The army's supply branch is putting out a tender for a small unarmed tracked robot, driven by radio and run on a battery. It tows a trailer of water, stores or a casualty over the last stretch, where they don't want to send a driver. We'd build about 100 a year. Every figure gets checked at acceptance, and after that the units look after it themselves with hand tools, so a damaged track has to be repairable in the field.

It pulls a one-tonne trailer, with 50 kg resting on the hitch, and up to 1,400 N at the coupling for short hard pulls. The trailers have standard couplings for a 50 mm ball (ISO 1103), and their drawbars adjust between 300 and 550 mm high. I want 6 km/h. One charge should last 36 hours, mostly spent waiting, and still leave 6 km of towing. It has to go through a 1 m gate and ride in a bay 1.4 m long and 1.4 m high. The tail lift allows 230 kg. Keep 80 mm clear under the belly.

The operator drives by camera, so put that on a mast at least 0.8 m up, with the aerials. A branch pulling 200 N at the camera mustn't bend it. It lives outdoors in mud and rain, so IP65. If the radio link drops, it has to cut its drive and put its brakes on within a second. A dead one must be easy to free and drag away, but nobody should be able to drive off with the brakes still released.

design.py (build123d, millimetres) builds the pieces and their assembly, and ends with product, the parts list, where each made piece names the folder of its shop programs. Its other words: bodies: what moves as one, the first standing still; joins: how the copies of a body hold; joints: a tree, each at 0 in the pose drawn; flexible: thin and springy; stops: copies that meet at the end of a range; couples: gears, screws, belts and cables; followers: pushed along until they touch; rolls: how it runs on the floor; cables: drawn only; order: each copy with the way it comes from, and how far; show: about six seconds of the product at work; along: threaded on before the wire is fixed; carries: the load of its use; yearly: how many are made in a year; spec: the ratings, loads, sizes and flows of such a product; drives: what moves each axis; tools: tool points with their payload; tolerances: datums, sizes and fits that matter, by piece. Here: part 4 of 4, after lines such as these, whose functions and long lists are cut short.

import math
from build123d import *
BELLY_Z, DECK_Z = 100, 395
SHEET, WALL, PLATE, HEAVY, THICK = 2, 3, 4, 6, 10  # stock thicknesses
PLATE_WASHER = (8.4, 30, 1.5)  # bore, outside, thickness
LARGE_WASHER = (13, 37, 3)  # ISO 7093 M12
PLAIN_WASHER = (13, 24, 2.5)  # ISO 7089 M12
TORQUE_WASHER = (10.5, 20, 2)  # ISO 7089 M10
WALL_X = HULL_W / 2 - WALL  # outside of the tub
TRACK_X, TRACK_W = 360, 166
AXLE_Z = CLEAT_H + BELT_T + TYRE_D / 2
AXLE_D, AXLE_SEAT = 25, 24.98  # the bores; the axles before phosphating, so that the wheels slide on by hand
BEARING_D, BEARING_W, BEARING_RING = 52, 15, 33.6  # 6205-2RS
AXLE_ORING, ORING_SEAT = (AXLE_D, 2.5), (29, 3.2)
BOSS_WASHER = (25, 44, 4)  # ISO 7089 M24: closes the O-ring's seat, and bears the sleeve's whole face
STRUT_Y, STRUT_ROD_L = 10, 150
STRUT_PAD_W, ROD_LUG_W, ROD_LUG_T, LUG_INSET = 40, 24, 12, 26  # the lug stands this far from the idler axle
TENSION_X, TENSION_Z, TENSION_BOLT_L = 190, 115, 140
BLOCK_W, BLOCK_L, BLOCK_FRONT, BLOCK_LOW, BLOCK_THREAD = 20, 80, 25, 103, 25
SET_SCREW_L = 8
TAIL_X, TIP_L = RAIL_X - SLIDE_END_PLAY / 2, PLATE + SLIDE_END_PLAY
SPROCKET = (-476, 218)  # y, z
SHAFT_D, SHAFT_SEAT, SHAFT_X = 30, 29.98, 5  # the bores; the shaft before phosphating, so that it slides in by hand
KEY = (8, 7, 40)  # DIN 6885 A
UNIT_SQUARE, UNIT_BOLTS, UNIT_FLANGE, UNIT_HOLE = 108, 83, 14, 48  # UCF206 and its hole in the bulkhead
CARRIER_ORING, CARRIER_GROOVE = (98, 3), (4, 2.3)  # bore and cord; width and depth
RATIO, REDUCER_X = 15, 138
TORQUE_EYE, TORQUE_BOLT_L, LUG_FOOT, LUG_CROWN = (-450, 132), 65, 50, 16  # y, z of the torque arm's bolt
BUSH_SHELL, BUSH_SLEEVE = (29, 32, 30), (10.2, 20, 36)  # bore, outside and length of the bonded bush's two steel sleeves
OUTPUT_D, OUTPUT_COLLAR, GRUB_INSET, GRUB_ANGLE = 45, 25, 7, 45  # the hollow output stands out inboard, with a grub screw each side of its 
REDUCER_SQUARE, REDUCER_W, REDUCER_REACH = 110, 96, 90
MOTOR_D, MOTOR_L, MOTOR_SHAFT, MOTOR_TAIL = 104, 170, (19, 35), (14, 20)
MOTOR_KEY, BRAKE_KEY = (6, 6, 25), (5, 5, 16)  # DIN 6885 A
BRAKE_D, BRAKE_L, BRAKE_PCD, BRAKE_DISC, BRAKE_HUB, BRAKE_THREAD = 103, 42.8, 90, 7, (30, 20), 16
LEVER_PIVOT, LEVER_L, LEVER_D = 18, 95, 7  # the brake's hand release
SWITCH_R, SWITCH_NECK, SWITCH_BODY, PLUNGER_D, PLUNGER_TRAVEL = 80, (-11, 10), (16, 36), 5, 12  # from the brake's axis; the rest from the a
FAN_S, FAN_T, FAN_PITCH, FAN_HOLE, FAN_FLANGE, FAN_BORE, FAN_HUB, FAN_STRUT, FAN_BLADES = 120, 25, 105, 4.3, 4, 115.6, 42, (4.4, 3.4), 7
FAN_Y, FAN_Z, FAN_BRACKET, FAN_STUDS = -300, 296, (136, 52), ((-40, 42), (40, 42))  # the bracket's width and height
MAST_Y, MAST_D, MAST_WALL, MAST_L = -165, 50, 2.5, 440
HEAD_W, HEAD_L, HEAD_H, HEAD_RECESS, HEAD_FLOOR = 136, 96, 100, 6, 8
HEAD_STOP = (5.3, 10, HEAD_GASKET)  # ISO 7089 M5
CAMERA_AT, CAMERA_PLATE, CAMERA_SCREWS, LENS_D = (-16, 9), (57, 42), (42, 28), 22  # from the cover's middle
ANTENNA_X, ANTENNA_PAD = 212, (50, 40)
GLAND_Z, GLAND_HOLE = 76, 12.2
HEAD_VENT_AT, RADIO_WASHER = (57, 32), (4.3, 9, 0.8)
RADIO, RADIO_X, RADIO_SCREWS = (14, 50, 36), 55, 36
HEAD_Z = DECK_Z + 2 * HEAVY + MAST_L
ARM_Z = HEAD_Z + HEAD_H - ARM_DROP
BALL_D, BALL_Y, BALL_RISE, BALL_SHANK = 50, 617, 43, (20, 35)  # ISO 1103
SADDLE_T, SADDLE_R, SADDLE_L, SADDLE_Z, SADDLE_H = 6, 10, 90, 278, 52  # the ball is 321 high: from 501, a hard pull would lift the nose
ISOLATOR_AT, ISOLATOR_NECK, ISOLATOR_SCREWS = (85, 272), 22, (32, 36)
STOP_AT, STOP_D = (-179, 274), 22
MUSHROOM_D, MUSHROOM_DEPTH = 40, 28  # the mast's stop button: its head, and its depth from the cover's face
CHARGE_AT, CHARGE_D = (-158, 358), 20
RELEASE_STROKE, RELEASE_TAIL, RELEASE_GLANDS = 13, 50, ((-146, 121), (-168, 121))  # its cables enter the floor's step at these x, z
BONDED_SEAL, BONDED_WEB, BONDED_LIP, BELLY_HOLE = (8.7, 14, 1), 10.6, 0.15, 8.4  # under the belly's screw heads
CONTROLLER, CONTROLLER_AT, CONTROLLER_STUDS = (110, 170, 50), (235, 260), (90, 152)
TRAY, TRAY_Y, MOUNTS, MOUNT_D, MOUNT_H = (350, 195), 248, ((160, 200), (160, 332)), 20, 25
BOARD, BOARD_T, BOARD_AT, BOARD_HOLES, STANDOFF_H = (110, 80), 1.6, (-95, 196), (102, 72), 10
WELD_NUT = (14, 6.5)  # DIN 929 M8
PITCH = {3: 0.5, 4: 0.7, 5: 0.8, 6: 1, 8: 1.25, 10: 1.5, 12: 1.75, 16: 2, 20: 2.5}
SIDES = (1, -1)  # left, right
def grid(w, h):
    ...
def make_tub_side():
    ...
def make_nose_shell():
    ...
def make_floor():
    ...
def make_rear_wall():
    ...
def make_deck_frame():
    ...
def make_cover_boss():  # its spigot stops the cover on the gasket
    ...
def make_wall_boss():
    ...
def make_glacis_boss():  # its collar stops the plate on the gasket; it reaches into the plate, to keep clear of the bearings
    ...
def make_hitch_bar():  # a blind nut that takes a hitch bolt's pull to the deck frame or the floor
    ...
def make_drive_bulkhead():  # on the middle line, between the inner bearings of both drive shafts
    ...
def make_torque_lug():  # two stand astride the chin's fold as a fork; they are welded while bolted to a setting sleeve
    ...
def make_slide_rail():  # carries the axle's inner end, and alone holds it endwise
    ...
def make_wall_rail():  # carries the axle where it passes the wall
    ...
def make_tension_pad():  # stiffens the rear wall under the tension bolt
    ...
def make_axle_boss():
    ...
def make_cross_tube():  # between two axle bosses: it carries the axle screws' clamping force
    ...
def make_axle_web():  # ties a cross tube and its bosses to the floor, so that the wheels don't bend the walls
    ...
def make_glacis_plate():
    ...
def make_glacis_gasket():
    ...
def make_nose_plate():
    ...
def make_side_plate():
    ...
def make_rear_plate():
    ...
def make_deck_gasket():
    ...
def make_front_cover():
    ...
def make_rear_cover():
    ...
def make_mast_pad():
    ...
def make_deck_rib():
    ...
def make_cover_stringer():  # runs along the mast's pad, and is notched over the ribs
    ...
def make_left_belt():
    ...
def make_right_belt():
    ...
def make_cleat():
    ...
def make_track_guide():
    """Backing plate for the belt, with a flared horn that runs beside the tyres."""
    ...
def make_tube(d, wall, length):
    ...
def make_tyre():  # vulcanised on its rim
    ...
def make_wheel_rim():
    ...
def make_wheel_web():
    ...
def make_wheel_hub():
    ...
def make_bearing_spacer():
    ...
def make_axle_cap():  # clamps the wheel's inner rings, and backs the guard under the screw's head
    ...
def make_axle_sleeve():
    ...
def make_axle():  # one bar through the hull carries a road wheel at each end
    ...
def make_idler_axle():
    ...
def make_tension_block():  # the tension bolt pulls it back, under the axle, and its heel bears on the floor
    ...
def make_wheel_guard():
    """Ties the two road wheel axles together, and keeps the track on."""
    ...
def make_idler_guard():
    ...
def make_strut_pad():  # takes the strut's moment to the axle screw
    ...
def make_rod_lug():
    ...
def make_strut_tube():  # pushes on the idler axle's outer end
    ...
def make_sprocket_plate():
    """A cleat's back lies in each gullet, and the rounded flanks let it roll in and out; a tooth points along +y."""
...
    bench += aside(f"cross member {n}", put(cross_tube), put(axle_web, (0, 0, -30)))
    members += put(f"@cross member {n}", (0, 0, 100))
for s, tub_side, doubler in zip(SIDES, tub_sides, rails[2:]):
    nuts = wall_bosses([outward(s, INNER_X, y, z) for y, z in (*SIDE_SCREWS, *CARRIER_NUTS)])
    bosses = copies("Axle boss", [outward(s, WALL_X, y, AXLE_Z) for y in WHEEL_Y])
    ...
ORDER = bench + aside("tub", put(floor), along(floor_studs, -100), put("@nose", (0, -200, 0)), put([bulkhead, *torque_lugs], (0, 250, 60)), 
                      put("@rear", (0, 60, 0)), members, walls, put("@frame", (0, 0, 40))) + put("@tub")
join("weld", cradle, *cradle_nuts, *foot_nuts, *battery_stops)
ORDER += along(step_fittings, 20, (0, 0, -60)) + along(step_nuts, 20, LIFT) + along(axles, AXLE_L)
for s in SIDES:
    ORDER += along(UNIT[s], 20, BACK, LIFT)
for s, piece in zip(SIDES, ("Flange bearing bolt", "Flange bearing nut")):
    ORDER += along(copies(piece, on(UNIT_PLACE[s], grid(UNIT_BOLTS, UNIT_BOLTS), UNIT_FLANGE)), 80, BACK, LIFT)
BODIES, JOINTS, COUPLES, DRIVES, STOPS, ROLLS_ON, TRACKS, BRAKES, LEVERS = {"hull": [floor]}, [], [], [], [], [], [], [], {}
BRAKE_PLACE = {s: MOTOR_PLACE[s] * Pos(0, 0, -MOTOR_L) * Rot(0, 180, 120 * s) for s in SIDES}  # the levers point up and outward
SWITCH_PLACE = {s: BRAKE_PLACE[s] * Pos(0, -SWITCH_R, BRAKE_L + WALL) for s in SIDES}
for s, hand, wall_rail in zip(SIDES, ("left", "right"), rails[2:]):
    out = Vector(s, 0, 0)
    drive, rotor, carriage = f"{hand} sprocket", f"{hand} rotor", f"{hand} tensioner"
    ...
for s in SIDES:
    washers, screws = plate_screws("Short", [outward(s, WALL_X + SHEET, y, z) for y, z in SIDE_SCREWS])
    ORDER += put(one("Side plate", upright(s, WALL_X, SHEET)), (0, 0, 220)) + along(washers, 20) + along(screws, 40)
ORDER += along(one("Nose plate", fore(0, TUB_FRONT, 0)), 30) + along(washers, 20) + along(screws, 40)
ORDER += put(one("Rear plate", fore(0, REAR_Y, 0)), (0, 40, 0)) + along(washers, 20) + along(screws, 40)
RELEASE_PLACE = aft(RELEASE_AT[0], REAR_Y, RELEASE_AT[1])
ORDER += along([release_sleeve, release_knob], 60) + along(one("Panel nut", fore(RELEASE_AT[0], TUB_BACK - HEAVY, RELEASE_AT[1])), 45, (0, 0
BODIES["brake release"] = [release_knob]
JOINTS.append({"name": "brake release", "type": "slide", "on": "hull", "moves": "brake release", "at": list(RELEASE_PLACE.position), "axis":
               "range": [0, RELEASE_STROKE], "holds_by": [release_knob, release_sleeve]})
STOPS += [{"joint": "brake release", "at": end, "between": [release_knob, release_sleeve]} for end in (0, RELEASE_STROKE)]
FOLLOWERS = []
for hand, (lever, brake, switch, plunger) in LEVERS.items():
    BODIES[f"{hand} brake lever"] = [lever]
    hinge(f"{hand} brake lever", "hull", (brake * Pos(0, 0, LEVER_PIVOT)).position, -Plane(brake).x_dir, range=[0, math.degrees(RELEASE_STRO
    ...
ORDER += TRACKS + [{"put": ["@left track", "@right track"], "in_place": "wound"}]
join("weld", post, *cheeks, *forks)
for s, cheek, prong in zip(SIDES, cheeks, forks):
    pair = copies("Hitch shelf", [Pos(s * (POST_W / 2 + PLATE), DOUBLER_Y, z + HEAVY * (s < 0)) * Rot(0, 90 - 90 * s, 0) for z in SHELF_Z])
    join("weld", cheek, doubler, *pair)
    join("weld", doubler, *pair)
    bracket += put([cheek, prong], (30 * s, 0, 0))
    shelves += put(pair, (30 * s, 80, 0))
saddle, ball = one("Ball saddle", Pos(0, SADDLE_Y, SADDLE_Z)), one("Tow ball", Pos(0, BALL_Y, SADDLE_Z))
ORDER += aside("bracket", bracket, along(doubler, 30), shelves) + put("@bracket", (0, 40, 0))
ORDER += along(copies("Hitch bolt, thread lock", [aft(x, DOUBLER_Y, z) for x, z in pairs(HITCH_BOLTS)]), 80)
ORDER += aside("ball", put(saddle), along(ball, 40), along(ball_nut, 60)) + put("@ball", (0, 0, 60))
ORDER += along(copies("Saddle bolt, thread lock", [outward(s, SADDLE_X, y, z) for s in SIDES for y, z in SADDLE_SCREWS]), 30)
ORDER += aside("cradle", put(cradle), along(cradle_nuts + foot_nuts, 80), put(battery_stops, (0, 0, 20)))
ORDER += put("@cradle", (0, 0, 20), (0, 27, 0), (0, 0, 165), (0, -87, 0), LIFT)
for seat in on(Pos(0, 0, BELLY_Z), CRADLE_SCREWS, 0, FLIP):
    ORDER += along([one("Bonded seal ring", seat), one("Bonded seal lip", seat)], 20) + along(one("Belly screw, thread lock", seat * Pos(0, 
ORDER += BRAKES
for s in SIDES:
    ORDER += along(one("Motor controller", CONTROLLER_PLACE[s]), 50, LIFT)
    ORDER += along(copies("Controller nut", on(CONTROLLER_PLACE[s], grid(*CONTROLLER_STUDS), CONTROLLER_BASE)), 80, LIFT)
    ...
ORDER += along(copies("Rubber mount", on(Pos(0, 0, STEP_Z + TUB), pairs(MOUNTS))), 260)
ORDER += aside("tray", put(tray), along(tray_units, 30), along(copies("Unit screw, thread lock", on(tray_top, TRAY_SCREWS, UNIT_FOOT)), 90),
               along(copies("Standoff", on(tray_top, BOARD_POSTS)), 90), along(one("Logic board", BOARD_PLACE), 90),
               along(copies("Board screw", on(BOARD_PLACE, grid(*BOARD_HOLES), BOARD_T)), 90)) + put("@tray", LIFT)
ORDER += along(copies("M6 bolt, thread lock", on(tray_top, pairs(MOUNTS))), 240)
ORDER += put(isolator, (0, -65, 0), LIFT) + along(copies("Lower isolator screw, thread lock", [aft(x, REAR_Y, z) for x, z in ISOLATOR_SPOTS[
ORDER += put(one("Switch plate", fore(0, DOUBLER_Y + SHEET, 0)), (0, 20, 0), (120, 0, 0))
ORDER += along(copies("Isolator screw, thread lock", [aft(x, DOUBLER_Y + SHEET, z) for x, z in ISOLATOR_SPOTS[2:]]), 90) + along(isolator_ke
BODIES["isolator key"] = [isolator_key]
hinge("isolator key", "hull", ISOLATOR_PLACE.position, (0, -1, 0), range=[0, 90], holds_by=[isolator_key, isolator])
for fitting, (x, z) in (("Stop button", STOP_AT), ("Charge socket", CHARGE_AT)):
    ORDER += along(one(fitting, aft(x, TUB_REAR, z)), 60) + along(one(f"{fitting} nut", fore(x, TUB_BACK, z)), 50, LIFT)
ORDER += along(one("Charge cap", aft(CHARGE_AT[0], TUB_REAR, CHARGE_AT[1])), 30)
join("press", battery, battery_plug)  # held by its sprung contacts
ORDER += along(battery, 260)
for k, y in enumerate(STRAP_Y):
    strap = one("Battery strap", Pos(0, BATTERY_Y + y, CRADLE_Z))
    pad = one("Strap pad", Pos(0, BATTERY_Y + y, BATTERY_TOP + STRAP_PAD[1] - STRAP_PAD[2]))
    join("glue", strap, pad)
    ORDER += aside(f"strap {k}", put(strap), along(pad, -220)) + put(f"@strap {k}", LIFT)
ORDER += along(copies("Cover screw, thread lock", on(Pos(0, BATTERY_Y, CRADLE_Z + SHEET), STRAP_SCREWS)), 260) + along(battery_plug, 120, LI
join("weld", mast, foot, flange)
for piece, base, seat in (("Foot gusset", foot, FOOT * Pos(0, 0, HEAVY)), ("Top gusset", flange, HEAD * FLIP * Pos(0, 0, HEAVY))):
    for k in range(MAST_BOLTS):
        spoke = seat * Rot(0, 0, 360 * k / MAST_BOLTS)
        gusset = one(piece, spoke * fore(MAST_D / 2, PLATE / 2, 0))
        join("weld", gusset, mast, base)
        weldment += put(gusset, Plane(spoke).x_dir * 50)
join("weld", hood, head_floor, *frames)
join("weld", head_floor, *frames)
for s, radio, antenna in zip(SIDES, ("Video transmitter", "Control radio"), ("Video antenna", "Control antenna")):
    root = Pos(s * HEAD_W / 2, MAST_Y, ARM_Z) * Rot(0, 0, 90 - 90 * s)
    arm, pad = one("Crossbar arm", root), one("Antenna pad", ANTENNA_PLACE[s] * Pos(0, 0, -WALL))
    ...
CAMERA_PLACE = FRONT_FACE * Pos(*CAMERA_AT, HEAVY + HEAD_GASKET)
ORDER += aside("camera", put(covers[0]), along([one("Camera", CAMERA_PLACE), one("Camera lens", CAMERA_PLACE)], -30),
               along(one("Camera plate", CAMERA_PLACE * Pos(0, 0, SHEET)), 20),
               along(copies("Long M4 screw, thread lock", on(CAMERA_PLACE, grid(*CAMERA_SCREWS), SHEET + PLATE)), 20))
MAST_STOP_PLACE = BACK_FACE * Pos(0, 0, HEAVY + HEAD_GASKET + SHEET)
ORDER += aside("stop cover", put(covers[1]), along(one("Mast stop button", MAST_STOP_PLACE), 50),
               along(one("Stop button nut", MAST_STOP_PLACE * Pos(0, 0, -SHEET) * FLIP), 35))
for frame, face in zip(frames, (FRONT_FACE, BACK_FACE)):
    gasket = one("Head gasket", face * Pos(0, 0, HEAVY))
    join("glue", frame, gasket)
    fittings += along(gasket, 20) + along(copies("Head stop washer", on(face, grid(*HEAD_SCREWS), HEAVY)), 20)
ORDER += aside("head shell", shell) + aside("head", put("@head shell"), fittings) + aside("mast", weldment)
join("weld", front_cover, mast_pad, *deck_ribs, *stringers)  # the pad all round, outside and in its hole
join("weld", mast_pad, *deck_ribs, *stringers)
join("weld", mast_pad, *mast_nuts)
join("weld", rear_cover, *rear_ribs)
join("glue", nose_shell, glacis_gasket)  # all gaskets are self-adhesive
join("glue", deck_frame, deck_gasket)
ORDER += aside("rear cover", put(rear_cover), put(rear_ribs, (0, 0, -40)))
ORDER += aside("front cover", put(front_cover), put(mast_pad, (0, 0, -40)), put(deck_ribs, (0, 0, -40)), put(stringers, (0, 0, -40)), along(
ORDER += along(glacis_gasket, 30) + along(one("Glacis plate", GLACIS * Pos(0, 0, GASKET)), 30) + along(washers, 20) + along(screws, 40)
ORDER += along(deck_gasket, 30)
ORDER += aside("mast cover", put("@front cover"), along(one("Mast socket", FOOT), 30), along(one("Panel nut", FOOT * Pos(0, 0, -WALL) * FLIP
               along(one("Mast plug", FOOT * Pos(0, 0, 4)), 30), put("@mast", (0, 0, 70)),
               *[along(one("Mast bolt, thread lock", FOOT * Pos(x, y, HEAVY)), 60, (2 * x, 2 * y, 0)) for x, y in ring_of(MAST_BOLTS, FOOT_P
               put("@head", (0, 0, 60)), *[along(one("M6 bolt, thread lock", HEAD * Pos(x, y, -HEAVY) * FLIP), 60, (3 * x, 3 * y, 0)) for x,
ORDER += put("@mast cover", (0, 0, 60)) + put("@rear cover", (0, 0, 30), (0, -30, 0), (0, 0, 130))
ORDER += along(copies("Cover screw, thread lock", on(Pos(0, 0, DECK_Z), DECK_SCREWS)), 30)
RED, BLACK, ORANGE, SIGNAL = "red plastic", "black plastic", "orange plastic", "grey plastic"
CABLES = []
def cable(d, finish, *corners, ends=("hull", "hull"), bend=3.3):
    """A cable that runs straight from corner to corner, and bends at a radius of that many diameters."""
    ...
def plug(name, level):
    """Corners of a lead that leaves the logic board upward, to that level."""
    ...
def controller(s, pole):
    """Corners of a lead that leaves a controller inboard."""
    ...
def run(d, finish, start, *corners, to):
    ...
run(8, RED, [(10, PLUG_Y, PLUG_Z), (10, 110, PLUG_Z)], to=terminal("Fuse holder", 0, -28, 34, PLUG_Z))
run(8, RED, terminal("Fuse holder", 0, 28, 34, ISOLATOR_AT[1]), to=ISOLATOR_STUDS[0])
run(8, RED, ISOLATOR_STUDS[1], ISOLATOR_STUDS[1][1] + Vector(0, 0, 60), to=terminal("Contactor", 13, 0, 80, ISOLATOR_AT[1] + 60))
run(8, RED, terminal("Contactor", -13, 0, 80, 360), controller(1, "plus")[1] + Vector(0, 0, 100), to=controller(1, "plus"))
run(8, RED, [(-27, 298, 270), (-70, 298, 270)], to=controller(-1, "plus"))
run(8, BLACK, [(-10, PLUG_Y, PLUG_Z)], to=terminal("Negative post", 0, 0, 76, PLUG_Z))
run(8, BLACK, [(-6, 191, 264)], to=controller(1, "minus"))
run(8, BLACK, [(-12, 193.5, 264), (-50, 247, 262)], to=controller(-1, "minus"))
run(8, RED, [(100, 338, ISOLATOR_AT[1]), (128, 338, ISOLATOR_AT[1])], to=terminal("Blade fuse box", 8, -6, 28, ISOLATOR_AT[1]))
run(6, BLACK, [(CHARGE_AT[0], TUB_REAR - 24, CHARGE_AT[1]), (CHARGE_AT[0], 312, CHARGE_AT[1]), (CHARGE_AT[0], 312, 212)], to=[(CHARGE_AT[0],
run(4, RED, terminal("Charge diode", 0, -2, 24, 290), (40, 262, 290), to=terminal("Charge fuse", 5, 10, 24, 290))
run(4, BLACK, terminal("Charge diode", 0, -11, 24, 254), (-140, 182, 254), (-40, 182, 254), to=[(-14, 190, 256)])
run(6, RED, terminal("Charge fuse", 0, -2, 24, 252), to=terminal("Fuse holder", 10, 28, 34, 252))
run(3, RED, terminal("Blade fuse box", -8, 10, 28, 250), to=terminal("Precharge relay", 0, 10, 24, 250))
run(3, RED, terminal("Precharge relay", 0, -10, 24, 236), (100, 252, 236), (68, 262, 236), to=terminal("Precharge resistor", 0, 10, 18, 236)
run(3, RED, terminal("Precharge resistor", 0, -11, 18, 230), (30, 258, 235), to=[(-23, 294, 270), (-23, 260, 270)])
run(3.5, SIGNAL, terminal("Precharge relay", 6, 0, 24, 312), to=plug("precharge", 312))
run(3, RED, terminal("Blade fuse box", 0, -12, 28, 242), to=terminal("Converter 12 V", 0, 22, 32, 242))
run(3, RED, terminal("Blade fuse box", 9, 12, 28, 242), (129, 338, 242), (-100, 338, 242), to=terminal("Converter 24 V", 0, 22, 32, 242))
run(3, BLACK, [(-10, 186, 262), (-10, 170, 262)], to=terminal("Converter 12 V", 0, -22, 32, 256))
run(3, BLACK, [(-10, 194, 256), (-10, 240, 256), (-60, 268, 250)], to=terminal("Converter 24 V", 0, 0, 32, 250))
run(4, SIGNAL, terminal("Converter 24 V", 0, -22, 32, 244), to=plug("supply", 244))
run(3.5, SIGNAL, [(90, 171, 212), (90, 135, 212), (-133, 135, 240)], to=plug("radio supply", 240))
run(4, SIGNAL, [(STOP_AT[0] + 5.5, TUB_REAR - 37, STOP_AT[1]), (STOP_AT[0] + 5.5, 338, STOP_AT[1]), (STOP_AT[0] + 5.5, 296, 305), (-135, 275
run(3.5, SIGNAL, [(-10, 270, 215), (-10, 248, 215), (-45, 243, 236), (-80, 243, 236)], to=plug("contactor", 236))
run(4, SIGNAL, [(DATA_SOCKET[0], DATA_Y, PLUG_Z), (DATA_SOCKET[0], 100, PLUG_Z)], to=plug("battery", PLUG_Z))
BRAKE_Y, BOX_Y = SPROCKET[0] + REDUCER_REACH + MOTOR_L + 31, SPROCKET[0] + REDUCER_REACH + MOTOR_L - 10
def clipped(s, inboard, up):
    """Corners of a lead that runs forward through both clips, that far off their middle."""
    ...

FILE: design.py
for s, hand, crossing in zip(SIDES, ("left", "right"), (118, 128)):
    for d, finish, z, up in ((12, ORANGE, 232, 2.8), (5, SIGNAL, 212, -6.2)):  # phases; Hall sensors and thermistor
        cable(d, finish, (s * 226, CONTROLLER_AT[0] - 65, z + 8), (s * 226, 140, z + 8), *clipped(s, 0, up), (s * 203, -195, z), (s * 203, BOX_Y, z))
    brake_plug = plug(f"{hand} brake", 280)
    run(4, SIGNAL, [(s * (REDUCER_X + BRAKE_D / 2), BRAKE_Y, SPROCKET[1]), (s * 202, BRAKE_Y, SPROCKET[1]), (s * 205, -156, 226)],
        *reversed(clipped(s, 5.5, -3.9)), (s * 200, crossing, 232), (s * 200, crossing, 280), (brake_plug[0].X, crossing, 280), to=brake_plug)
    switch_tail = (SWITCH_PLACE[s] * Pos(0, 0, SWITCH_BODY[1])).position
    lever_plug = plug(f"{hand} lever", switch_tail.Z)
    run(3.5, SIGNAL, [switch_tail], *[(x, crossing - 30, switch_tail.Z) for x in (switch_tail.X, lever_plug[0].X)], to=lever_plug)
    fan_back, fan_low = FAN_Y + FAN_S / 2, FAN_Z + WALL + 2
    fan_tail = [(s * REDUCER_X, fan_back + back, z) for back, z in ((0, fan_low), (5, fan_low), (20, 320))]  # it rises clear of the bracket's edge
    run(3, SIGNAL, fan_tail, (s * 175, fan_back + 50, 320), (s * 175, crossing, 320), to=plug(f"{hand} fan", 320))
run(4, SIGNAL, plug("right controller", 245), to=controller(-1, "signal"))
run(4, SIGNAL, plug("left controller", 245), (110, 158, 245), to=controller(1, "signal"))

# brake release: two Bowden cables, from the knob under the idler axle and along the battery's sides; wire and sheath as one
BOWDEN_BEND, BOWDEN_Y = 10, 105  # the sheath's least radius, in diameters; where both rise behind the battery
for s, hand, (x, z) in zip(SIDES, ("left", "right"), RELEASE_GLANDS):
    tail = (RELEASE_PLACE * Pos(-3 * s, 0, -RELEASE_TAIL)).position
    eye, anchor = ((BRAKE_PLACE[s] * Pos(0, -LEVER_L, height)).position for height in (LEVER_PIVOT, BRAKE_L + WALL))
    across = [(x, BOWDEN_Y, z), (anchor.X, BOWDEN_Y, z)] if s > 0 else [(x, BOWDEN_Y, z)]
    cable(5, BLACK, tail, tail + Vector(0, -24, 0), (x, 295, z), *across, (anchor.X, BOWDEN_Y, anchor.Z), eye,
          ends=("brake release", f"{hand} brake lever"), bend=BOWDEN_BEND)

# mast and head; the deck's lead hangs in a loop between the motors, so that the cover lifts off with the mast
RADIO_FACE, COAX_Z = RADIO_X - RADIO[0] / 2, HEAD_Z + HEAD_FLOOR + RADIO[2] + 4
run(5, BLACK, plug("mast", 338), (-178, 80, 338), (-178, -175, 338), (-45, -175, 338), (-45, -200, 185), (0, -200, 185), to=[(0, MAST_Y, DECK_Z - 15), (0, MAST_Y, 340)])
COIL_R, COIL_TURNS = 15, 3  # the mast's lead lies coiled in the tube
low, high = DECK_Z + 46, HEAD_Z - 46
coil = Helix((high - low - 80) / COIL_TURNS, high - low - 80, COIL_R, (0, MAST_Y, low + 40))
turns = [["hull", list(coil @ (k / (4 * COIL_TURNS))), list(coil % (k / (4 * COIL_TURNS)))] for k in range(4 * COIL_TURNS + 1)]
CABLES.append({"d": 5, "finish": BLACK, "through": [["hull", [0, MAST_Y, low], [0, 0, 1]], *turns, ["hull", [0, MAST_Y, high], [0, 0, 1]]]})
cable(5, BLACK, (0, MAST_Y, HEAD_Z + 15), (0, MAST_Y, HEAD_Z + 34), (-RADIO_FACE, MAST_Y, HEAD_Z + 34))
cable(3, SIGNAL, (-RADIO_FACE, MAST_Y + 17, HEAD_Z + 18), (RADIO_FACE, MAST_Y + 17, HEAD_Z + 18))
lens_back = (CAMERA_PLACE * Pos(0, 0, -22)).position
cable(3, SIGNAL, lens_back, lens_back + Vector(0, 12, 0), (12, lens_back.Y + 12, HEAD_Z + 32), (RADIO_FACE, lens_back.Y + 12, HEAD_Z + 32))
stop_back = (MAST_STOP_PLACE * Pos(0, 0, -MUSHROOM_DEPTH)).position
cable(3.5, SIGNAL, (0, MAST_Y + 6, HEAD_Z + 15), (0, MAST_Y + 6, stop_back.Z), stop_back)
cable(3, SIGNAL, (0, MAST_Y, HEAD_Z + HEAD_H - 13), (0, MAST_Y, HEAD_Z + 76), (-20, MAST_Y + 17, HEAD_Z + 34), (-RADIO_FACE, MAST_Y + 17, HEAD_Z + 34))
for s in SIDES:
    cable(3.5, BLACK, (s * (RADIO_X - 3.2), MAST_Y, COAX_Z), (s * 30, MAST_Y, COAX_Z), (s * 30, MAST_Y, HEAD_Z + GLAND_Z),
          (s * ANTENNA_X, MAST_Y, HEAD_Z + GLAND_Z), (s * ANTENNA_X, MAST_Y, ARM_Z + WALL - 13))

if __name__ == "__main__":
    assembly = Compound(children=[
        *placed("Floor", make_floor()),  # Floor
        *placed("Nose shell", make_nose_shell()),  # Nose shell
        *placed("Tub side", make_tub_side()),  # Tub side
        *placed("Rear wall", make_rear_wall()),  # Rear wall
        *placed("Deck frame", make_deck_frame()),  # Deck frame
        *placed("Drive bulkhead", make_drive_bulkhead()),  # Drive bulkhead
        *placed("Torque lug", make_torque_lug()),  # Torque lug
        *placed("Slide rail", make_slide_rail()),  # Slide rail
        *placed("Wall rail", make_wall_rail()),  # Wall rail
        *placed("Tension pad", make_tension_pad()),  # Tension pad
        *placed("Axle boss", make_axle_boss()),  # Axle boss
        *placed("Cross tube", make_cross_tube()),  # Cross tube
        *placed("Axle web", make_axle_web()),  # Axle web
        *placed("Cover boss", make_cover_boss()),  # Cover boss
        *placed("Wall boss", make_wall_boss()),  # Wall boss
        *placed("Glacis boss", make_glacis_boss()),  # Glacis boss
        *placed("Hitch bar", make_hitch_bar()),  # Hitch bar
        *placed("Glacis plate", make_glacis_plate()),  # Glacis plate
        *placed("Nose plate", make_nose_plate()),  # Nose plate
        *placed("Side plate", make_side_plate()),  # Side plate
        *placed("Rear plate", make_rear_plate()),  # Rear plate
        *placed("Front cover", make_front_cover()),  # Front cover
        *placed("Rear cover", make_rear_cover()),  # Rear cover
        *placed("Mast pad", make_mast_pad()),  # Mast pad
        *placed("Deck rib", make_deck_rib()),  # Deck rib
        *placed("Cover stringer", make_cover_stringer()),  # Cover stringer
        *placed("Glacis gasket", make_glacis_gasket()),  # Glacis gasket
        *placed("Deck gasket", make_deck_gasket()),  # Deck gasket
        *placed("Left belt", make_left_belt()),  # Left belt
        *placed("Right belt", make_right_belt()),  # Right belt
        *placed("Cleat", make_cleat()),  # Cleat
        *placed("Track guide", make_track_guide()),  # Track guide
        *placed("Tyre", make_tyre()),  # Tyre
        *placed("Wheel rim", make_wheel_rim()),  # Wheel rim
        *placed("Wheel web", make_wheel_web()),  # Wheel web
        *placed("Wheel hub", make_wheel_hub()),  # Wheel hub
        *placed("Bearing spacer", make_bearing_spacer()),  # Bearing spacer
        *placed("Axle cap", make_axle_cap()),  # Axle cap
        *placed("Axle sleeve", make_axle_sleeve()),  # Axle sleeve
        *placed("Axle", make_axle()),  # Axle
        *placed("Idler axle", make_idler_axle()),  # Idler axle
        *placed("Tension block", make_tension_block()),  # Tension block
        *placed("Wheel guard", make_wheel_guard()),  # Wheel guard
        *placed("Idler guard", make_idler_guard()),  # Idler guard
        *placed("Strut pad", make_strut_pad()),  # Strut pad
        *placed("Rod lug", make_rod_lug()),  # Rod lug
        *placed("Strut tube", make_strut_tube()),  # Strut tube
        *placed("Sprocket plate", make_sprocket_plate()),  # Sprocket plate
        *placed("Sprocket ring", make_sprocket_ring()),  # Sprocket ring
        *placed("Sprocket hub", make_sprocket_hub()),  # Sprocket hub
        *placed("Sprocket cap", make_sprocket_cap()),  # Sprocket cap
        *placed("Drive shaft", make_drive_shaft()),  # Drive shaft
        *placed("Seal carrier", make_seal_carrier()),  # Seal carrier
        *placed("Torque arm", make_torque_arm()),  # Torque arm
        *placed("Cable anchor", make_cable_anchor()),  # Cable anchor
        *placed("Fan bracket", make_fan_bracket()),  # Fan bracket
        *placed("Mast tube", make_mast_tube()),  # Mast tube
        *placed("Mast foot", make_mast_foot()),  # Mast foot
        *placed("Mast flange", make_mast_flange()),  # Mast flange
        *placed("Foot gusset", make_foot_gusset()),  # Foot gusset
        *placed("Top gusset", make_top_gusset()),  # Top gusset
        *placed("Head hood", make_head_hood()),  # Head hood
        *placed("Head floor", make_head_floor()),  # Head floor
        *placed("Head frame", make_head_frame()),  # Head frame
        *placed("Head gasket", make_head_gasket()),  # Head gasket
        *placed("Head front", make_head_front()),  # Head front
        *placed("Head back", make_head_back()),  # Head back
        *placed("Camera plate", make_camera_plate()),  # Camera plate
        *placed("Port cover", make_port_cover()),  # Port cover
        *placed("Port gasket", make_port_gasket()),  # Port gasket
        *placed("Crossbar arm", make_crossbar_arm()),  # Crossbar arm
        *placed("Arm cap", make_arm_cap()),  # Arm cap
        *placed("Antenna pad", make_antenna_pad()),  # Antenna pad
        *placed("Hitch doubler", make_hitch_doubler()),  # Hitch doubler
        *placed("Hitch cheek", make_hitch_cheek()),  # Hitch cheek
        *placed("Hitch shelf", make_hitch_shelf()),  # Hitch shelf
        *placed("Hitch post", make_hitch_post()),  # Hitch post
        *placed("Fork plate", make_fork_plate()),  # Fork plate
        *placed("Ball saddle", make_ball_saddle()),  # Ball saddle
        *placed("Switch plate", make_switch_plate()),  # Switch plate
        *placed("Battery cradle", make_battery_cradle()),  # Battery cradle
        *placed("Battery stop", make_battery_stop()),  # Battery stop
        *placed("Battery strap", make_battery_strap()),  # Battery strap
        *placed("Strap pad", make_strap_pad()),  # Strap pad
        *placed("Electrics tray", make_electrics_tray()),  # Electrics tray
        *placed("Logic board", make_logic_board()),  # Logic board
        *placed("Weld nut", make_nut(8, *WELD_NUT)),  # Weld nut

        *placed("M6 stud", make_stud(6, 12)),  # M6 stud
        *placed("M6 lock nut", make_lock_nut(6)),  # M6 lock nut
        *placed("Clinch stud", make_stud(5, 15)),  # Clinch stud
        *placed("Plate washer", make_washer(*PLATE_WASHER)),  # Plate washer
        *placed("Short plate screw, thread lock", make_cap_screw(8, 12)),  # Short plate screw, thread lock
        *placed("Long plate screw, thread lock", make_cap_screw(8, 16)),  # Long plate screw, thread lock
        *placed("Motor screw, thread lock", make_cap_screw(8, 20)),  # Motor screw, thread lock
        *placed("Cover screw, thread lock", make_button_screw(8, 12)),  # Cover screw, thread lock
        *placed("Belly screw, thread lock", make_button_screw(8, 16)),  # Belly screw, thread lock
        *placed("Bonded seal ring", make_washer(BONDED_WEB, *BONDED_SEAL[1:])),  # Bonded seal ring
        *placed("Bonded seal lip", make_bonded_seal_lip()),  # Bonded seal lip
        *placed("Head stop washer", make_washer(*HEAD_STOP)),  # Head stop washer
        *placed("Port screw, thread lock", make_button_screw(3, 8)),  # Port screw, thread lock
        *placed("P-clip band", make_p_clip_band()),  # P-clip band
        *placed("P-clip liner", make_p_clip_liner()),  # P-clip liner
        *placed("Charge fuse", make_tray_box("Charge fuse", 22, 24)),  # Charge fuse
        *placed("Charge diode", make_tray_box("Charge diode", 22, 24)),  # Charge diode
        *placed("Charge cap", make_charge_cap()),  # Charge cap
        *placed("Vent", make_vent()),  # Vent
        *placed("Head vent", make_head_vent()),  # Head vent
        *placed("M12 panel nut", make_nut(12, height=6)),  # M12 panel nut
        *placed("Cleat bolt", make_hex_bolt(6, 25)),  # Cleat bolt
        *placed("Cleat nut", make_lock_nut(6)),  # Cleat nut
        *placed("Belt lacing", make_belt_lacing()),  # Belt lacing
        *placed("Bearing outer ring", make_tube(BEARING_D, (BEARING_D - BEARING_RING) / 2 - 0.05, BEARING_W)),  # Bearing outer ring
        *placed("Bearing inner ring", make_tube(BEARING_RING, (BEARING_RING - AXLE_D) / 2, BEARING_W)),  # Bearing inner ring
        *placed("Axle O-ring", make_oring(*AXLE_ORING)),  # Axle O-ring
        *placed("Axle screw, thread lock", make_hex_bolt(12, 35)),  # Axle screw, thread lock
        *placed("Tail screw, thread lock", make_hex_bolt(12, 25)),  # Tail screw, thread lock
        *placed("Large washer", make_washer(*LARGE_WASHER)),  # Large washer
        *placed("Plain washer", make_washer(*PLAIN_WASHER)),  # Plain washer
        *placed("Boss washer", make_washer(*BOSS_WASHER)),  # Boss washer
        *placed("Tension bolt", make_hex_bolt(12, TENSION_BOLT_L)),  # Tension bolt
        *placed("Set screw, thread lock", make_set_screw(8, SET_SCREW_L)),  # Set screw, thread lock
        *placed("Strut rod", make_rod(12, STRUT_ROD_L)),  # Strut rod
        *placed("Strut nut", make_lock_nut(12)),  # Strut nut
        *placed("Rod nut", make_nut(12)),  # Rod nut
        *placed("Flange bearing housing", make_flange_bearing_housing()),  # Flange bearing housing
        *placed("Flange bearing ring", make_flange_bearing_ring()),  # Flange bearing ring
        *placed("Flange bearing bolt", make_hex_bolt(10, 50)),  # Flange bearing bolt
        *placed("Flange bearing nut", make_lock_nut(10)),  # Flange bearing nut
        *placed("Cartridge housing", make_cartridge_housing()),  # Cartridge housing
        *placed("Cartridge ring", make_flange_bearing_ring()),  # Cartridge ring
        *placed("Carrier screw, thread lock", make_cap_screw(8, 20)),  # Carrier screw, thread lock
        *placed("Torque arm bolt, thread lock", make_hex_bolt(10, 25)),  # Torque arm bolt, thread lock
        *placed("Torque bolt", make_hex_bolt(10, TORQUE_BOLT_L)),  # Torque bolt
        *placed("Torque nut", make_lock_nut(10)),  # Torque nut
        *placed("Torque washer", make_washer(*TORQUE_WASHER)),  # Torque washer
        *placed("Torque bush shell", make_bush_layer(*BUSH_SHELL)),  # Torque bush shell
        *placed("Torque bush", make_bush_layer(BUSH_SLEEVE[1], BUSH_SHELL[0], BUSH_SHELL[2])),  # Torque bush
        *placed("Torque bush sleeve", make_bush_layer(*BUSH_SLEEVE)),  # Torque bush sleeve
        *placed("Carrier O-ring", make_oring(*CARRIER_ORING)),  # Carrier O-ring
        *placed("Shaft seal", make_shaft_seal()),  # Shaft seal
        *placed("V-ring", make_v_ring()),  # V-ring
        *placed("Shaft key", make_key(*KEY)),  # Shaft key
        *placed("Motor key", make_key(*MOTOR_KEY)),  # Motor key
        *placed("Brake key", make_key(*BRAKE_KEY)),  # Brake key
        *placed("Reducer housing", make_reducer_housing()),  # Reducer housing
        *placed("Reducer output", make_reducer_output()),  # Reducer output
        *placed("Reducer input", make_reducer_input()),  # Reducer input
        *placed("Motor stator", make_motor_stator()),  # Motor stator
        *placed("Motor rotor", make_motor_rotor()),  # Motor rotor
        *placed("Brake body", make_brake_body()),  # Brake body
        *placed("Brake lever", make_brake_lever()),  # Brake lever
        *placed("Brake rotor", make_brake_rotor()),  # Brake rotor
        *placed("Brake screw, thread lock", make_cap_screw(5, 55)),  # Brake screw, thread lock
        *placed("Lever switch", make_lever_switch()),  # Lever switch
        *placed("Lever switch plunger", make_lever_plunger()),  # Lever switch plunger
        *placed("Release sleeve", make_release_sleeve()),  # Release sleeve
        *placed("Release knob", make_release_knob()),  # Release knob
        *placed("Fan frame", make_fan_frame()),  # Fan frame
        *placed("Fan rotor", make_fan_rotor()),  # Fan rotor
        *placed("Fan screw", make_fan_screw()),  # Fan screw
        *placed("Fan bracket nut", make_lock_nut(5)),  # Fan bracket nut
        *placed("Tow ball", make_tow_ball()),  # Tow ball
        *placed("Ball nut", make_lock_nut(20)),  # Ball nut
        *placed("Saddle bolt, thread lock", make_hex_bolt(10, 16)),  # Saddle bolt, thread lock
        *placed("Hitch bolt, thread lock", make_hex_bolt(12, 25)),  # Hitch bolt, thread lock
        *placed("Tension bolt nut", make_lock_nut(12)),  # Tension bolt nut
        *placed("Battery", make_battery()),  # Battery
        *placed("Battery plug", make_battery_plug()),  # Battery plug
        *placed("Motor controller", make_controller()),  # Motor controller
        *placed("Controller nut", make_lock_nut(5)),  # Controller nut
        *placed("Fuse holder", make_tray_box("Fuse holder", 36, 34)),  # Fuse holder
        *placed("Contactor", make_contactor()),  # Contactor
        *placed("Negative post", make_negative_post()),  # Negative post
        *placed("Precharge resistor", make_tray_box("Precharge resistor", 22, 18)),  # Precharge resistor
        *placed("Precharge relay", make_tray_box("Precharge relay", 22, 24)),  # Precharge relay
        *placed("Blade fuse box", make_tray_box("Blade fuse box", 34, 28)),  # Blade fuse box
        *placed("Converter 12 V", make_converter()),  # Converter 12 V
        *placed("Converter 24 V", make_converter()),  # Converter 24 V
        *placed("Unit screw, thread lock", make_cap_screw(4, 12)),  # Unit screw, thread lock
        *placed("Rubber mount", make_rubber_mount()),  # Rubber mount
        *placed("M6 bolt, thread lock", make_hex_bolt(6, 12)),  # M6 bolt, thread lock
        *placed("Standoff", make_standoff()),  # Standoff
        *placed("Board screw", make_cap_screw(3, 6)),  # Board screw
        *placed("Isolator", make_isolator()),  # Isolator
        *placed("Isolator key", make_isolator_key()),  # Isolator key
        *placed("Isolator screw, thread lock", make_button_screw(5, 20)),  # Isolator screw, thread lock
        *placed("Lower isolator screw, thread lock", make_button_screw(5, 12)),  # Lower isolator screw, thread lock
        *placed("Stop button", make_stop_button()),  # Stop button
        *placed("Stop button nut", make_nut(STOP_D, 25, 3)),  # Stop button nut
        *placed("Mast stop button", make_mast_stop()),  # Mast stop button
        *placed("Charge socket", make_charge_socket()),  # Charge socket
        *placed("Charge socket nut", make_nut(CHARGE_D, 23, 3)),  # Charge socket nut
        *placed("Mast socket", make_mast_socket()),  # Mast socket
        *placed("Mast plug", make_mast_plug()),  # Mast plug
        *placed("Panel nut", make_nut(16, height=8)),  # Panel nut
        *placed("Mast bolt, thread lock", make_hex_bolt(8, 25)),  # Mast bolt, thread lock
        *placed("Cable gland", make_gland()),  # Cable gland
        *placed("Control radio", make_radio()),  # Control radio
        *placed("Video transmitter", make_radio()),  # Video transmitter
        *placed("Camera", make_camera()),  # Camera
        *placed("Camera lens", make_camera_lens()),  # Camera lens
        *placed("Control antenna", make_control_antenna()),  # Control antenna
        *placed("Video antenna", make_video_antenna()),  # Video antenna
        *placed("Antenna cap", make_antenna_cap()),  # Antenna cap
        *placed("Satellite antenna", make_satellite_puck()),  # Satellite antenna
        *placed("Head screw, thread lock", make_button_screw(5, 10)),  # Head screw, thread lock
        *placed("Long M4 screw, thread lock", make_button_screw(4, 12)),  # Long M4 screw, thread lock
        *placed("Radio screw, thread lock", make_button_screw(4, 16)),  # Radio screw, thread lock
        *placed("Sealing washer", make_washer(*RADIO_WASHER)),  # Sealing washer
    ])

MILD, STRONG = "mild steel S235", "structural steel S355"
ALLOY = "alloy steel 42CrMo4"  # bought quenched and tempered
CONVEYOR = "rubber NR"  # conveyor belting with three plies of fabric, 400 N/mm
FOAM = "foam"  # closed-cell EPDM
WHEEL_BEARING = "deep groove ball bearing 6205-2RS, 25 x 52 x 15, sealed both sides, greased for life"
OLIVE, GREY, DULL, BELTING, ZINC = "#62644a paint", "#5d5f60 paint", "#6b6a5c paint", "#37342f rubber", "zinc steel"
FLANGE_BEARING = "four-bolt flange bearing UCF206, bore 30, with grub screws"
CARTRIDGE = "cartridge bearing unit UCC206, bore 30, with grub screws"
REDUCER = "right-angle reducer 15:1, planetary 3:1 and spiral bevel 5:1, 150 N m, hollow shaft 30 with grub screws"
TORQUE_BUSH = "rubber bush bonded between two steel sleeves, 10 x 32 x 30 / 36, 3 kN radial, 4 kN/mm"
MOTOR = "brushless motor 48 V 1.5 kW, 3000 rpm, 4.8 N m, with Hall sensor encoder, thermistor and cast-iron end shield for a brake"
BRAKE = "spring-applied brake 8 N m, 24 V 25 W, bore 14, with hand release"
LEVER_SWITCH = "plunger limit switch M12 x 1.5, 1 NC with positive opening after 2 mm, 12 mm travel, 24 V 1 A, gold contacts"
RELEASE = "turn-to-lock pull control with two Bowden cables, M16 x 1.5 neck, sealed"
FAN = "axial fan 120 x 120 x 25, 24 V, 135 m3/h"
BELLY_SEAL = "bonded seal M8, 8.7 x 14 x 1, nitrile, 400 bar"
ISOLATOR = "battery isolator switch 58 V 200 A, IP67, with flange gasket and removable key"
CAMERA = "sealed video camera 12 V with lens and flange gasket"
P_CLIP = "P-clip 18 mm, band 15 wide, rubber-lined steel, M6"
CHARGE_SOCKET = "charging socket 20 mm with sealing cap, 2 recessed female contacts, 58 V 15 A, IP67"
VIDEO_ANTENNA = "stalk video antenna, 50 ohm, sealed M16 base"


def made(folder, material, finish, threads=()):
    return {"folder": folder, "material": material, "finish": finish, **({"threads": threads} if threads else {})}


def standard(name, finish=ZINC):
    return {"bought": name, "finish": finish}


def bought(name, material, finish, grams, threads=()):
    return {"bought": name, "material": material, "finish": finish, "grams": grams, **({"threads": threads} if threads else {})}


def tapped(d, depth, spots=((0, 0),), z=0, pitch=None, base=Location()):
    return [{"male": False, "d": d, "pitch": pitch or PITCH[d], "from": list((base * Pos(x, y, z)).position), "to": list((base * Pos(x, y, z + depth)).position)}
            for x, y in spots]


def threaded(d, length, pitch=None):
    return [{**tapped(d, length, pitch=pitch)[0], "male": True}]


REDUCER_THREADS = tapped(10, 18, grid(UNIT_BOLTS, UNIT_BOLTS), -REDUCER_W / 2) + tapped(8, 13, MOTOR_SPOTS, base=fore(0, REDUCER_REACH, 0))
GRUB_THREADS = [thread for line in GRUB_LINES for thread in tapped(8, (OUTPUT_D - SHAFT_D) / 2, z=SHAFT_D / 2, base=line)]
RADIO_THREADS = tapped(4, 10, [(0, s * RADIO_SCREWS / 2) for s in SIDES])
ANTENNA_THREAD = threaded(16, -13, 1.5)

product = {
    "name": "Tracked towing robot",
    "yearly": 100,
    "pieces": {
        "Floor": made("floor", STRONG, OLIVE),
        "Nose shell": made("nose_shell", STRONG, OLIVE),
        "Tub side": made("tub_side", STRONG, OLIVE),
        "Rear wall": made("rear_wall", STRONG, OLIVE),
        "Deck frame": made("deck_frame", STRONG, OLIVE),
        "Drive bulkhead": made("drive_bulkhead", MILD, OLIVE),
        "Torque lug": made("torque_lug", STRONG, OLIVE),
        "Slide rail": made("slide_rail", MILD, OLIVE),
        "Wall rail": made("wall_rail", MILD, OLIVE),
        "Tension pad": made("tension_pad", MILD, OLIVE),
        "Axle boss": made("axle_boss", MILD, OLIVE),
        "Cross tube": made("cross_tube", STRONG, OLIVE),
        "Cover boss": made("cover_boss", MILD, OLIVE),
        "Wall boss": made("wall_boss", MILD, OLIVE),
        "Glacis boss": made("glacis_boss", MILD, OLIVE),
        "Hitch bar": made("hitch_bar", MILD, OLIVE),
        "Glacis plate": made("glacis_plate", STRONG, OLIVE),
        "Nose plate": made("nose_plate", STRONG, OLIVE),
        "Side plate": made("side_plate", STRONG, OLIVE),
        "Rear plate": made("rear_plate", STRONG, OLIVE),
        "Front cover": made("front_cover", STRONG, OLIVE),
        "Rear cover": made("rear_cover", STRONG, OLIVE),
        "Mast pad": made("mast_pad", MILD, OLIVE),
        "Deck rib": made("deck_rib", STRONG, OLIVE),
        "Cover stringer": made("cover_stringer", STRONG, OLIVE),
        "Glacis gasket": made("glacis_gasket", FOAM, "black rubber"),
        "Deck gasket": made("deck_gasket", FOAM, "black rubber"),
        "Left belt": made("left_belt", CONVEYOR, BELTING),
        "Right belt": made("right_belt", CONVEYOR, BELTING),
        "Cleat": made("cleat", "steel C45", GREY),
        "Track guide": made("track_guide", "steel C45", GREY),
        "Tyre": made("tyre", "rubber NR", BELTING),
        "Wheel rim": made("wheel_rim", MILD, OLIVE),
        "Wheel web": made("wheel_web", STRONG, OLIVE),
        "Wheel hub": made("wheel_hub", MILD, OLIVE),
        "Bearing spacer": made("bearing_spacer", MILD, ZINC),
        "Axle cap": made("axle_cap", MILD, ZINC),
        "Axle sleeve": made("axle_sleeve", MILD, ZINC),
        "Axle": made("axle", ALLOY, "blackened steel"),
        "Idler axle": made("idler_axle", ALLOY, "blackened steel"),
        "Tension block": made("tension_block", MILD, ZINC, tapped(12, -BLOCK_THREAD, base=aft(0, BLOCK_L - BLOCK_FRONT, TENSION_Z - AXLE_Z))),
        "Wheel guard": made("wheel_guard", STRONG, OLIVE),
        "Idler guard": made("idler_guard", STRONG, OLIVE),
        "Strut pad": made("strut_pad", STRONG, OLIVE),
        "Rod lug": made("rod_lug", STRONG, OLIVE, tapped(12, ROD_LUG_T)),
        "Strut tube": made("strut_tube", MILD, OLIVE),
        "Sprocket plate": made("sprocket_plate", "wear steel 450 HB", OLIVE),
        "Sprocket ring": made("sprocket_ring", MILD, OLIVE),
        "Sprocket hub": made("sprocket_hub", STRONG, OLIVE),
        "Sprocket cap": made("sprocket_cap", STRONG, ZINC),
        "Drive shaft": made("drive_shaft", ALLOY, "blackened steel"),
        "Seal carrier": made("seal_carrier", "aluminium 6061-T6", "dark grey anodised aluminium"),
        "Torque arm": made("torque_arm", STRONG, ZINC),
        "Cable anchor": made("cable_anchor", MILD, ZINC),
        "Fan bracket": made("fan_bracket", "aluminium 5052-H32", "aluminium"),
        "Mast tube": made("mast_tube", MILD, OLIVE),
        "Mast foot": made("mast_foot", MILD, OLIVE),
        "Mast flange": made("mast_flange", MILD, OLIVE),
        "Foot gusset": made("foot_gusset", MILD, OLIVE),
        "Top gusset": made("top_gusset", MILD, OLIVE),
        "Head hood": made("head_hood", STRONG, OLIVE),
        "Head floor": made("head_floor", MILD, OLIVE),
        "Head frame": made("head_frame", MILD, OLIVE),
        "Head gasket": made("head_gasket", FOAM, "black rubber"),
        "Head front": made("head_front", MILD, OLIVE),
        "Head back": made("head_back", MILD, OLIVE),
        "Camera plate": made("camera_plate", MILD, OLIVE),
        "Port cover": made("port_cover", MILD, OLIVE),
        "Port gasket": made("port_gasket", FOAM, "black rubber"),
        "Crossbar arm": made("crossbar_arm", MILD, OLIVE),
        "Arm cap": made("arm_cap", MILD, OLIVE),
        "Antenna pad": made("antenna_pad", MILD, OLIVE),
        "Hitch doubler": made("hitch_doubler", STRONG, OLIVE),
        "Hitch cheek": made("hitch_cheek", STRONG, OLIVE),
        "Hitch shelf": made("hitch_shelf", STRONG, OLIVE),
        "Hitch post": made("hitch_post", STRONG, OLIVE),
        "Fork plate": made("fork_plate", STRONG, OLIVE),
        "Ball saddle": made("ball_saddle", STRONG, OLIVE),
        "Switch plate": made("switch_plate", MILD, OLIVE),
        "Battery cradle": made("battery_cradle", MILD, OLIVE),
        "Battery stop": made("battery_stop", MILD, OLIVE),
        "Battery strap": made("battery_strap", MILD, ZINC),
        "Strap pad": made("strap_pad", FOAM, "black rubber"),
        "Electrics tray": made("electrics_tray", "aluminium 5052-H32", "aluminium"),
        "Axle web": made("axle_web", STRONG, OLIVE),
        "Logic board": made("logic_board", "FR4", "green plastic"),
        "Weld nut": bought("hexagon weld nut DIN 929 M8", MILD, "bright steel", 5, tapped(8, WELD_NUT[1])),
        "M6 stud": standard("STUD M6x12"),
        "M6 lock nut": standard("ISO7040 M6"),
        "Clinch stud": standard("STUD M5x15"),
        "Plate washer": bought("large or penny washer M8, 30 x 1.5, zinc steel", "mild steel", DULL, 7.7),
        "Short plate screw, thread lock": standard("ISO4762 M8x12", DULL),
        "Long plate screw, thread lock": standard("ISO4762 M8x16", DULL),
        "Motor screw, thread lock": standard("ISO4762 M8x20"),
        "Cover screw, thread lock": standard("ISO7380 M8x12", DULL),
        "Belly screw, thread lock": standard("ISO7380 M8x16", DULL),
        "Bonded seal ring": bought(BELLY_SEAL, "zinc steel", ZINC, 0.51),
        "Bonded seal lip": bought(BELLY_SEAL, "rubber", "black rubber", 0.04),
        "Head stop washer": standard("ISO7089 M5"),
        "Port screw, thread lock": standard("ISO7380 M3x8"),
        "P-clip band": bought(P_CLIP, "zinc steel", ZINC, 12.4),
        "P-clip liner": {**bought(P_CLIP, "rubber", "black rubber", 2.5), "flexible": True},
        "Charge fuse": bought("blade fuse 15 A 58 V in covered holder", "PA6", "black plastic", 25),
        "Charge diode": bought("ideal diode module 60 V 20 A, potted", "aluminium", "black paint", 35),
        "Charge cap": bought(CHARGE_SOCKET, "rubber", "black rubber", 3),
        "Vent": bought("membrane vent plug M12 x 1.5, IP68", "PA6", "black plastic", 4, threaded(12, -10, 1.5)),
        "Head vent": bought("membrane vent plug M6, IP68", "stainless steel 304", "stainless steel", 3, threaded(6, -7)),
        "M12 panel nut": standard("ISO4035 M12x1.5"),
        "Cleat bolt": standard("ISO4017 M6x25"),
        "Cleat nut": standard("ISO7040 M6"),
        "Belt lacing": bought("hinged belt lacing clip for 8 mm belting, with pin", "stainless steel 304", "stainless steel", 45),
        "Bearing outer ring": bought(WHEEL_BEARING, "bearing steel 100Cr6", "bright steel", 82),
        "Bearing inner ring": bought(WHEEL_BEARING, "bearing steel 100Cr6", "bright steel", 46),
        "Axle O-ring": standard("ORING 25x2.5", "black rubber"),
        "Axle screw, thread lock": standard("ISO4017 M12x35", DULL),
        "Tail screw, thread lock": standard("ISO4017 M12x25", DULL),
        "Large washer": bought("large or penny washer ISO7093 M12, 37 x 3, zinc steel", "mild steel", ZINC, 22),
        "Plain washer": standard("ISO7089 M12"),
        "Boss washer": standard("ISO7089 M24"),
        "Tension bolt": standard("ISO4017 M12x140"),
        "Set screw, thread lock": standard("ISO4026 M8x8"),
        "Strut rod": standard("ROD M12x150", DULL),
        "Strut nut": standard("ISO7040 M12", DULL),
        "Rod nut": standard("ISO4032 M12", DULL),
        "Flange bearing housing": bought(FLANGE_BEARING, "cast iron", "green paint", 960),
        "Flange bearing ring": bought(FLANGE_BEARING, "bearing steel 100Cr6", "bright steel", 140),
        "Flange bearing bolt": standard("ISO4017 M10x50"),
        "Flange bearing nut": standard("ISO7040 M10"),
        "Cartridge housing": bought(CARTRIDGE, "cast iron", "bright steel", 640),
        "Cartridge ring": bought(CARTRIDGE, "bearing steel 100Cr6", "bright steel", 140),
        "Carrier screw, thread lock": standard("ISO4762 M8x20", DULL),
        "Torque arm bolt, thread lock": standard("ISO4017 M10x25"),
        "Torque bolt": standard("ISO4017 M10x65"),
        "Torque nut": standard("ISO7040 M10"),
        "Torque washer": standard("ISO7089 M10"),
        "Torque bush shell": bought(TORQUE_BUSH, MILD, ZINC, 34),
        "Torque bush": bought(TORQUE_BUSH, "rubber", "black rubber", 12),
        "Torque bush sleeve": bought(TORQUE_BUSH, MILD, ZINC, 65),
        "Carrier O-ring": standard("ORING 98x3", "black rubber"),
        "Shaft seal": bought("rotary shaft seal 30 x 47 x 7, type AS, nbr, stainless spring", "rubber", "black rubber", 16),
        "V-ring": bought("V-ring seal V-30A, nbr", "rubber", "black rubber", 2),
        "Shaft key": bought("parallel key DIN6885 A 8 x 7 x 40, steel C45", "steel C45", "bright steel", 17),
        "Motor key": bought("parallel key DIN6885 A 6 x 6 x 25, steel C45", "steel C45", "bright steel", 7),
        "Brake key": bought("parallel key DIN6885 A 5 x 5 x 16, steel C45", "steel C45", "bright steel", 3),
        "Reducer housing": bought(REDUCER, "aluminium", "#3f5f8a paint", 2400, REDUCER_THREADS),
        "Reducer output": bought(REDUCER, "steel", "bright steel", 1410, GRUB_THREADS),
        "Reducer input": bought(REDUCER, "steel", "bright steel", 260),
        "Motor stator": bought(MOTOR, "aluminium", "black paint", 3900, tapped(5, BRAKE_THREAD, BRAKE_SPOTS, -MOTOR_L)),
        "Motor rotor": bought(MOTOR, "steel", "bright steel", 1600),
        "Brake body": bought(BRAKE, MILD, ZINC, 1356),
        "Brake lever": bought(BRAKE, MILD, ZINC, 55),
        "Brake rotor": bought(BRAKE, "steel hub, aluminium disc with linings", "black plastic", 144),
        "Brake screw, thread lock": standard("ISO4762 M5x55"),
        "Lever switch": bought(LEVER_SWITCH, "brass", "nickel", 28, [{**tapped(12, SWITCH_NECK[1] - SWITCH_NECK[0], z=SWITCH_NECK[0], pitch=1.5)[0], "male": True}]),
        "Lever switch plunger": bought(LEVER_SWITCH, "stainless steel 304", "stainless steel", 4),
        "Release sleeve": bought(RELEASE, "stainless steel 304", DULL, 45, threaded(16, -23, 1.5)),
        "Release knob": bought(RELEASE, "aluminium", DULL, 25),
        "Fan frame": bought(FAN, "pbt, glass-filled", "black plastic", 101.5),
        "Fan rotor": bought(FAN, "pbt, glass-filled, on a steel ring magnet", "dark grey plastic", 70),
        "Fan screw": standard("TAPPING 5.5x13"),
        "Fan bracket nut": standard("ISO7040 M5"),
        "Tow ball": bought("tow ball 50 mm ISO 1103 with M20 shank", "steel C45", ZINC, 780, threaded(20, -BALL_SHANK[1])),
        "Ball nut": standard("ISO7040 M20"),
        "Saddle bolt, thread lock": standard("ISO4017 M10x16", DULL),
        "Hitch bolt, thread lock": standard("ISO4017 M12x25", DULL),
        "Tension bolt nut": standard("ISO7040 M12"),
        "Battery": bought("LiFePO4 battery 51.2 V 50 Ah with BMS protection, thermistor, CAN and 150 A socket", "plastic", "#2d4a6b plastic", 22000),
        "Battery plug": bought("keyed two-pole battery plug 150 A", "PC", "red plastic", 110),
        "Motor controller": bought("brushless motor controller 48 V, 35 A rated, 70 A peak, Hall input, CAN and enable input", "aluminium", "aluminium", 950),
        "Controller nut": standard("ISO7040 M5"),
        "Fuse holder": bought("bolt-down fuse 150 A 58 V in covered holder", "PA6", "black plastic", 120),
        "Contactor": bought("DC contactor 200 A, coil 24 V 6 W", "PA6", "black plastic", 430),
        "Negative post": bought("insulated terminal post M8, 250 A", "PA6", "black plastic", 80),
        "Precharge resistor": bought("aluminium-housed resistor 47 ohm 25 W", "aluminium", "brass", 20),
        "Precharge relay": bought("DC relay 80 V 10 A, coil 24 V 1 W, with flange", "PA6", "black plastic", 40),
        "Blade fuse box": bought("blade fuse box with M6 stud, 3 x 7.5 A 58 V", "PA6", "black plastic", 45),
        "Converter 12 V": bought("DC-DC converter module 48 V to 12 V 5 A", "aluminium", "aluminium", 280),
        "Converter 24 V": bought("DC-DC converter module 48 V to 24 V 5 A", "aluminium", "aluminium", 280),
        "Unit screw, thread lock": standard("ISO4762 M4x12"),
        "Rubber mount": bought("rubber buffer mount 20 x 25 M6, two tapped holes in bonded steel plates", "rubber", "black rubber", 20, tapped(6, 11) + tapped(6, -11, z=MOUNT_H)),
        "M6 bolt, thread lock": standard("ISO4017 M6x12"),
        "Standoff": bought("brass hexagon standoff M3 x 10 with stud", "brass", "brass", 2, threaded(3, -6) + tapped(3, -6, z=STANDOFF_H)),
        "Board screw": standard("ISO4762 M3x6"),
        "Isolator": bought(ISOLATOR, "PA6", "black plastic", 170, tapped(5, -8, grid(*ISOLATOR_SCREWS))),
        "Isolator key": bought(ISOLATOR, "zinc", ZINC, 35),
        "Isolator screw, thread lock": standard("ISO7380 M5x20"),
        "Lower isolator screw, thread lock": standard("ISO7380 M5x12"),
        "Stop button": bought("latching stop button 22 mm, 1 NC, 24 V 5 A, IP67", "stainless steel 304", "stainless steel", 36, threaded(STOP_D, -16, 1)),
        "Stop button nut": bought("panel nut M22 x 1", "brass", "nickel", 5, tapped(STOP_D, 3, pitch=1)),
        "Mast stop button": bought("latching stop button with 40 mm mushroom head, M22 x 1 neck, 1 NC with positive opening, 24 V 5 A, IP67", "PA6", "red plastic", 45,
                                   threaded(STOP_D, -16, 1)),
        "Charge socket": bought(CHARGE_SOCKET, "zinc", DULL, 30, threaded(CHARGE_D, -16, 1)),
        "Charge socket nut": bought("panel nut M20 x 1", "brass", "nickel", 3, tapped(CHARGE_D, 3, pitch=1)),
        "Mast socket": bought("sealed panel socket M12 A, 8 pins", "brass", "nickel", 22, threaded(16, -15, 1.5) + tapped(12, -9, z=4, pitch=1)),
        "Mast plug": bought("sealed cable plug M12 A, 8 pins", "TPU", "black plastic", 18, threaded(12, -8, 1)),
        "Panel nut": standard("ISO4035 M16x1.5"),
        "Mast bolt, thread lock": standard("ISO4017 M8x25"),
        "Cable gland": standard("GLAND M12", "black plastic"),
        "Control radio": bought("control and telemetry radio module 12 V 2 W, SMA antenna socket", "aluminium", "black paint", 45, RADIO_THREADS),
        "Video transmitter": bought("video transmitter 12 V 6 W, SMA antenna socket", "aluminium", "aluminium", 50, RADIO_THREADS),
        "Camera": bought(CAMERA, "aluminium", "black paint", 45, tapped(4, -6, grid(*CAMERA_SCREWS))),
        "Camera lens": bought(CAMERA, "glass", "#1c2230 plastic", 1),
        "Control antenna": bought("ground-plane whip antenna, 50 ohm, sealed M16 base", "aluminium", "#4a4c3e paint", 330, ANTENNA_THREAD),
        "Video antenna": bought(VIDEO_ANTENNA, "brass", "#55584a paint", 110, ANTENNA_THREAD),
        "Antenna cap": bought(VIDEO_ANTENNA, "ASA", "#d9d2c8 plastic", 6),
        "Satellite antenna": bought("satellite receiver with antenna 5 V, sealed M16 base", "ASA", "#4a4c3e plastic", 60, ANTENNA_THREAD),
        "Head screw, thread lock": standard("ISO7380 M5x10"),
        "Long M4 screw, thread lock": standard("ISO7380 M4x12"),
        "Radio screw, thread lock": standard("ISO7380 M4x16"),
        "Sealing washer": standard("NYLON M4", "white plastic"),
    },
    "bodies": BODIES,
    "joins": JOINS,
    "joints": JOINTS,
    "stops": STOPS,
    "couples": COUPLES,
    "followers": FOLLOWERS,
    "drives": DRIVES,
    # The tyres roll on the belts, which lie on the cleats, and each sprocket drives its own side
    "rolls": {"along": [0, -1, 0], "wheels": ROLLS_ON, "driven_by": "left middle wheel"},
    "tools": [{"on": ball, "at": [0, BALL_Y, SADDLE_Z + BALL_RISE], "payload_kg": 50}],  # the trailer's nose load
    "carries": [{"on": [ball], "newtons": 500}],

    # 51.2 V, 140 A peak: battery > 150 A fuse > isolator > contactor > both controllers, 16 mm2; the return is by the negative post.
    #   Isolator > 16 mm2 > three 7.5 A blade fuses: one for each converter, and one > precharge relay > 47 ohm > the controllers' bus.
    #   Charging socket > diode, which keeps the socket dead > 15 A fuse > the 150 A fuse's stud.
    # Motors: each on its own controller (70 A peak) by a 3 x 6 mm2 cable, with a thin one for its Hall sensors and thermistor.
    # 24 V, 5 A: converter > logic board > rear stop button > mast's stop button > watchdog relay > contactor (0.25 A), precharge relay (0.04 A), both brakes
    #   (1.04 A each), each on a MOSFET of its own, and the controllers' enable inputs. Button or relay open: the drives are cut and
    #   the brakes close. A timer chip drops the relay 0.1 s after the processor's pulses end; it stays out until it is armed again.
    #   The relay's coil (10 mA) is fed through both buttons and both brake levers' switches, each on a lead and plug of its own:
    #   with a brake released by hand the relay stays out, and the latch is cleared.
    #   Both fans (0.16 A each) hang on one more MOSFET, ahead of the buttons.
    # 12 V, 5 A: converter > 2 A fuse on the logic board > mast cable > control radio > video transmitter > camera.
    #   The mast cable's eight pins: 12 V and its return, two for the radio's data, and two each way for the mast's stop button (2.4 A).
    # 5 V, 0.5 A and 3.3 V: made on the logic board, for its microcontroller and its tilt sensor (accelerometer and gyroscope).
    # CAN, by the signal leads: speed and current limit go to each controller, and current, bus voltage and temperatures come back;
    #   the battery gives its charge and the current that it can take. The contactor closes once the bus is at 90%.
    # Each kind of lead has a keyed plug of its own on the logic board: only left and right ones, with the same pins, are alike.
    # The satellite receiver hangs on the control radio; a coaxial lead runs from each radio through its arm to its antenna.
    "cables": CABLES,
    "order": ORDER,
    "show": [{"move": {"left sprocket": 720, "right sprocket": 720}, "seconds": 3},
             {"move": {"left sprocket": 0, "right sprocket": 0}, "seconds": 3}],
    "tolerances": {"Axle": {"features": [{"at": [AXLE_SEAT / 2, 0, 0], "size": "h7"}]},
                   "Idler axle": {"features": [{"at": [AXLE_SEAT / 2, 0, TRACK_X - TAIL_X], "size": "h7"}]},
                   "Drive shaft": {"features": [{"at": [SHAFT_SEAT / 2, 0, WALL_X - SHAFT_X], "size": "h7"}]}},
    "spec": {"grams": 180000,
             "size": [890, 1250, 1220], "volts": 51.2, "ip": 65, "use": "vehicle, outdoor",
             "watts": 70, "run_hours": 36,
             # In reverse the controllers are held to 3 km/h once their current shows a heavy trailer;
             # the gyroscope takes pull or motor braking off if the hull pitches.
             # The brakes hold 2540 N, more than the tracks' grip of 1760 N, which parks the train on 15%.
             "loads": [{"on": ball, "newtons": 1400, "way": [0, 1, 0], "at": [0, BALL_Y, SADDLE_Z + BALL_RISE]}]},
}
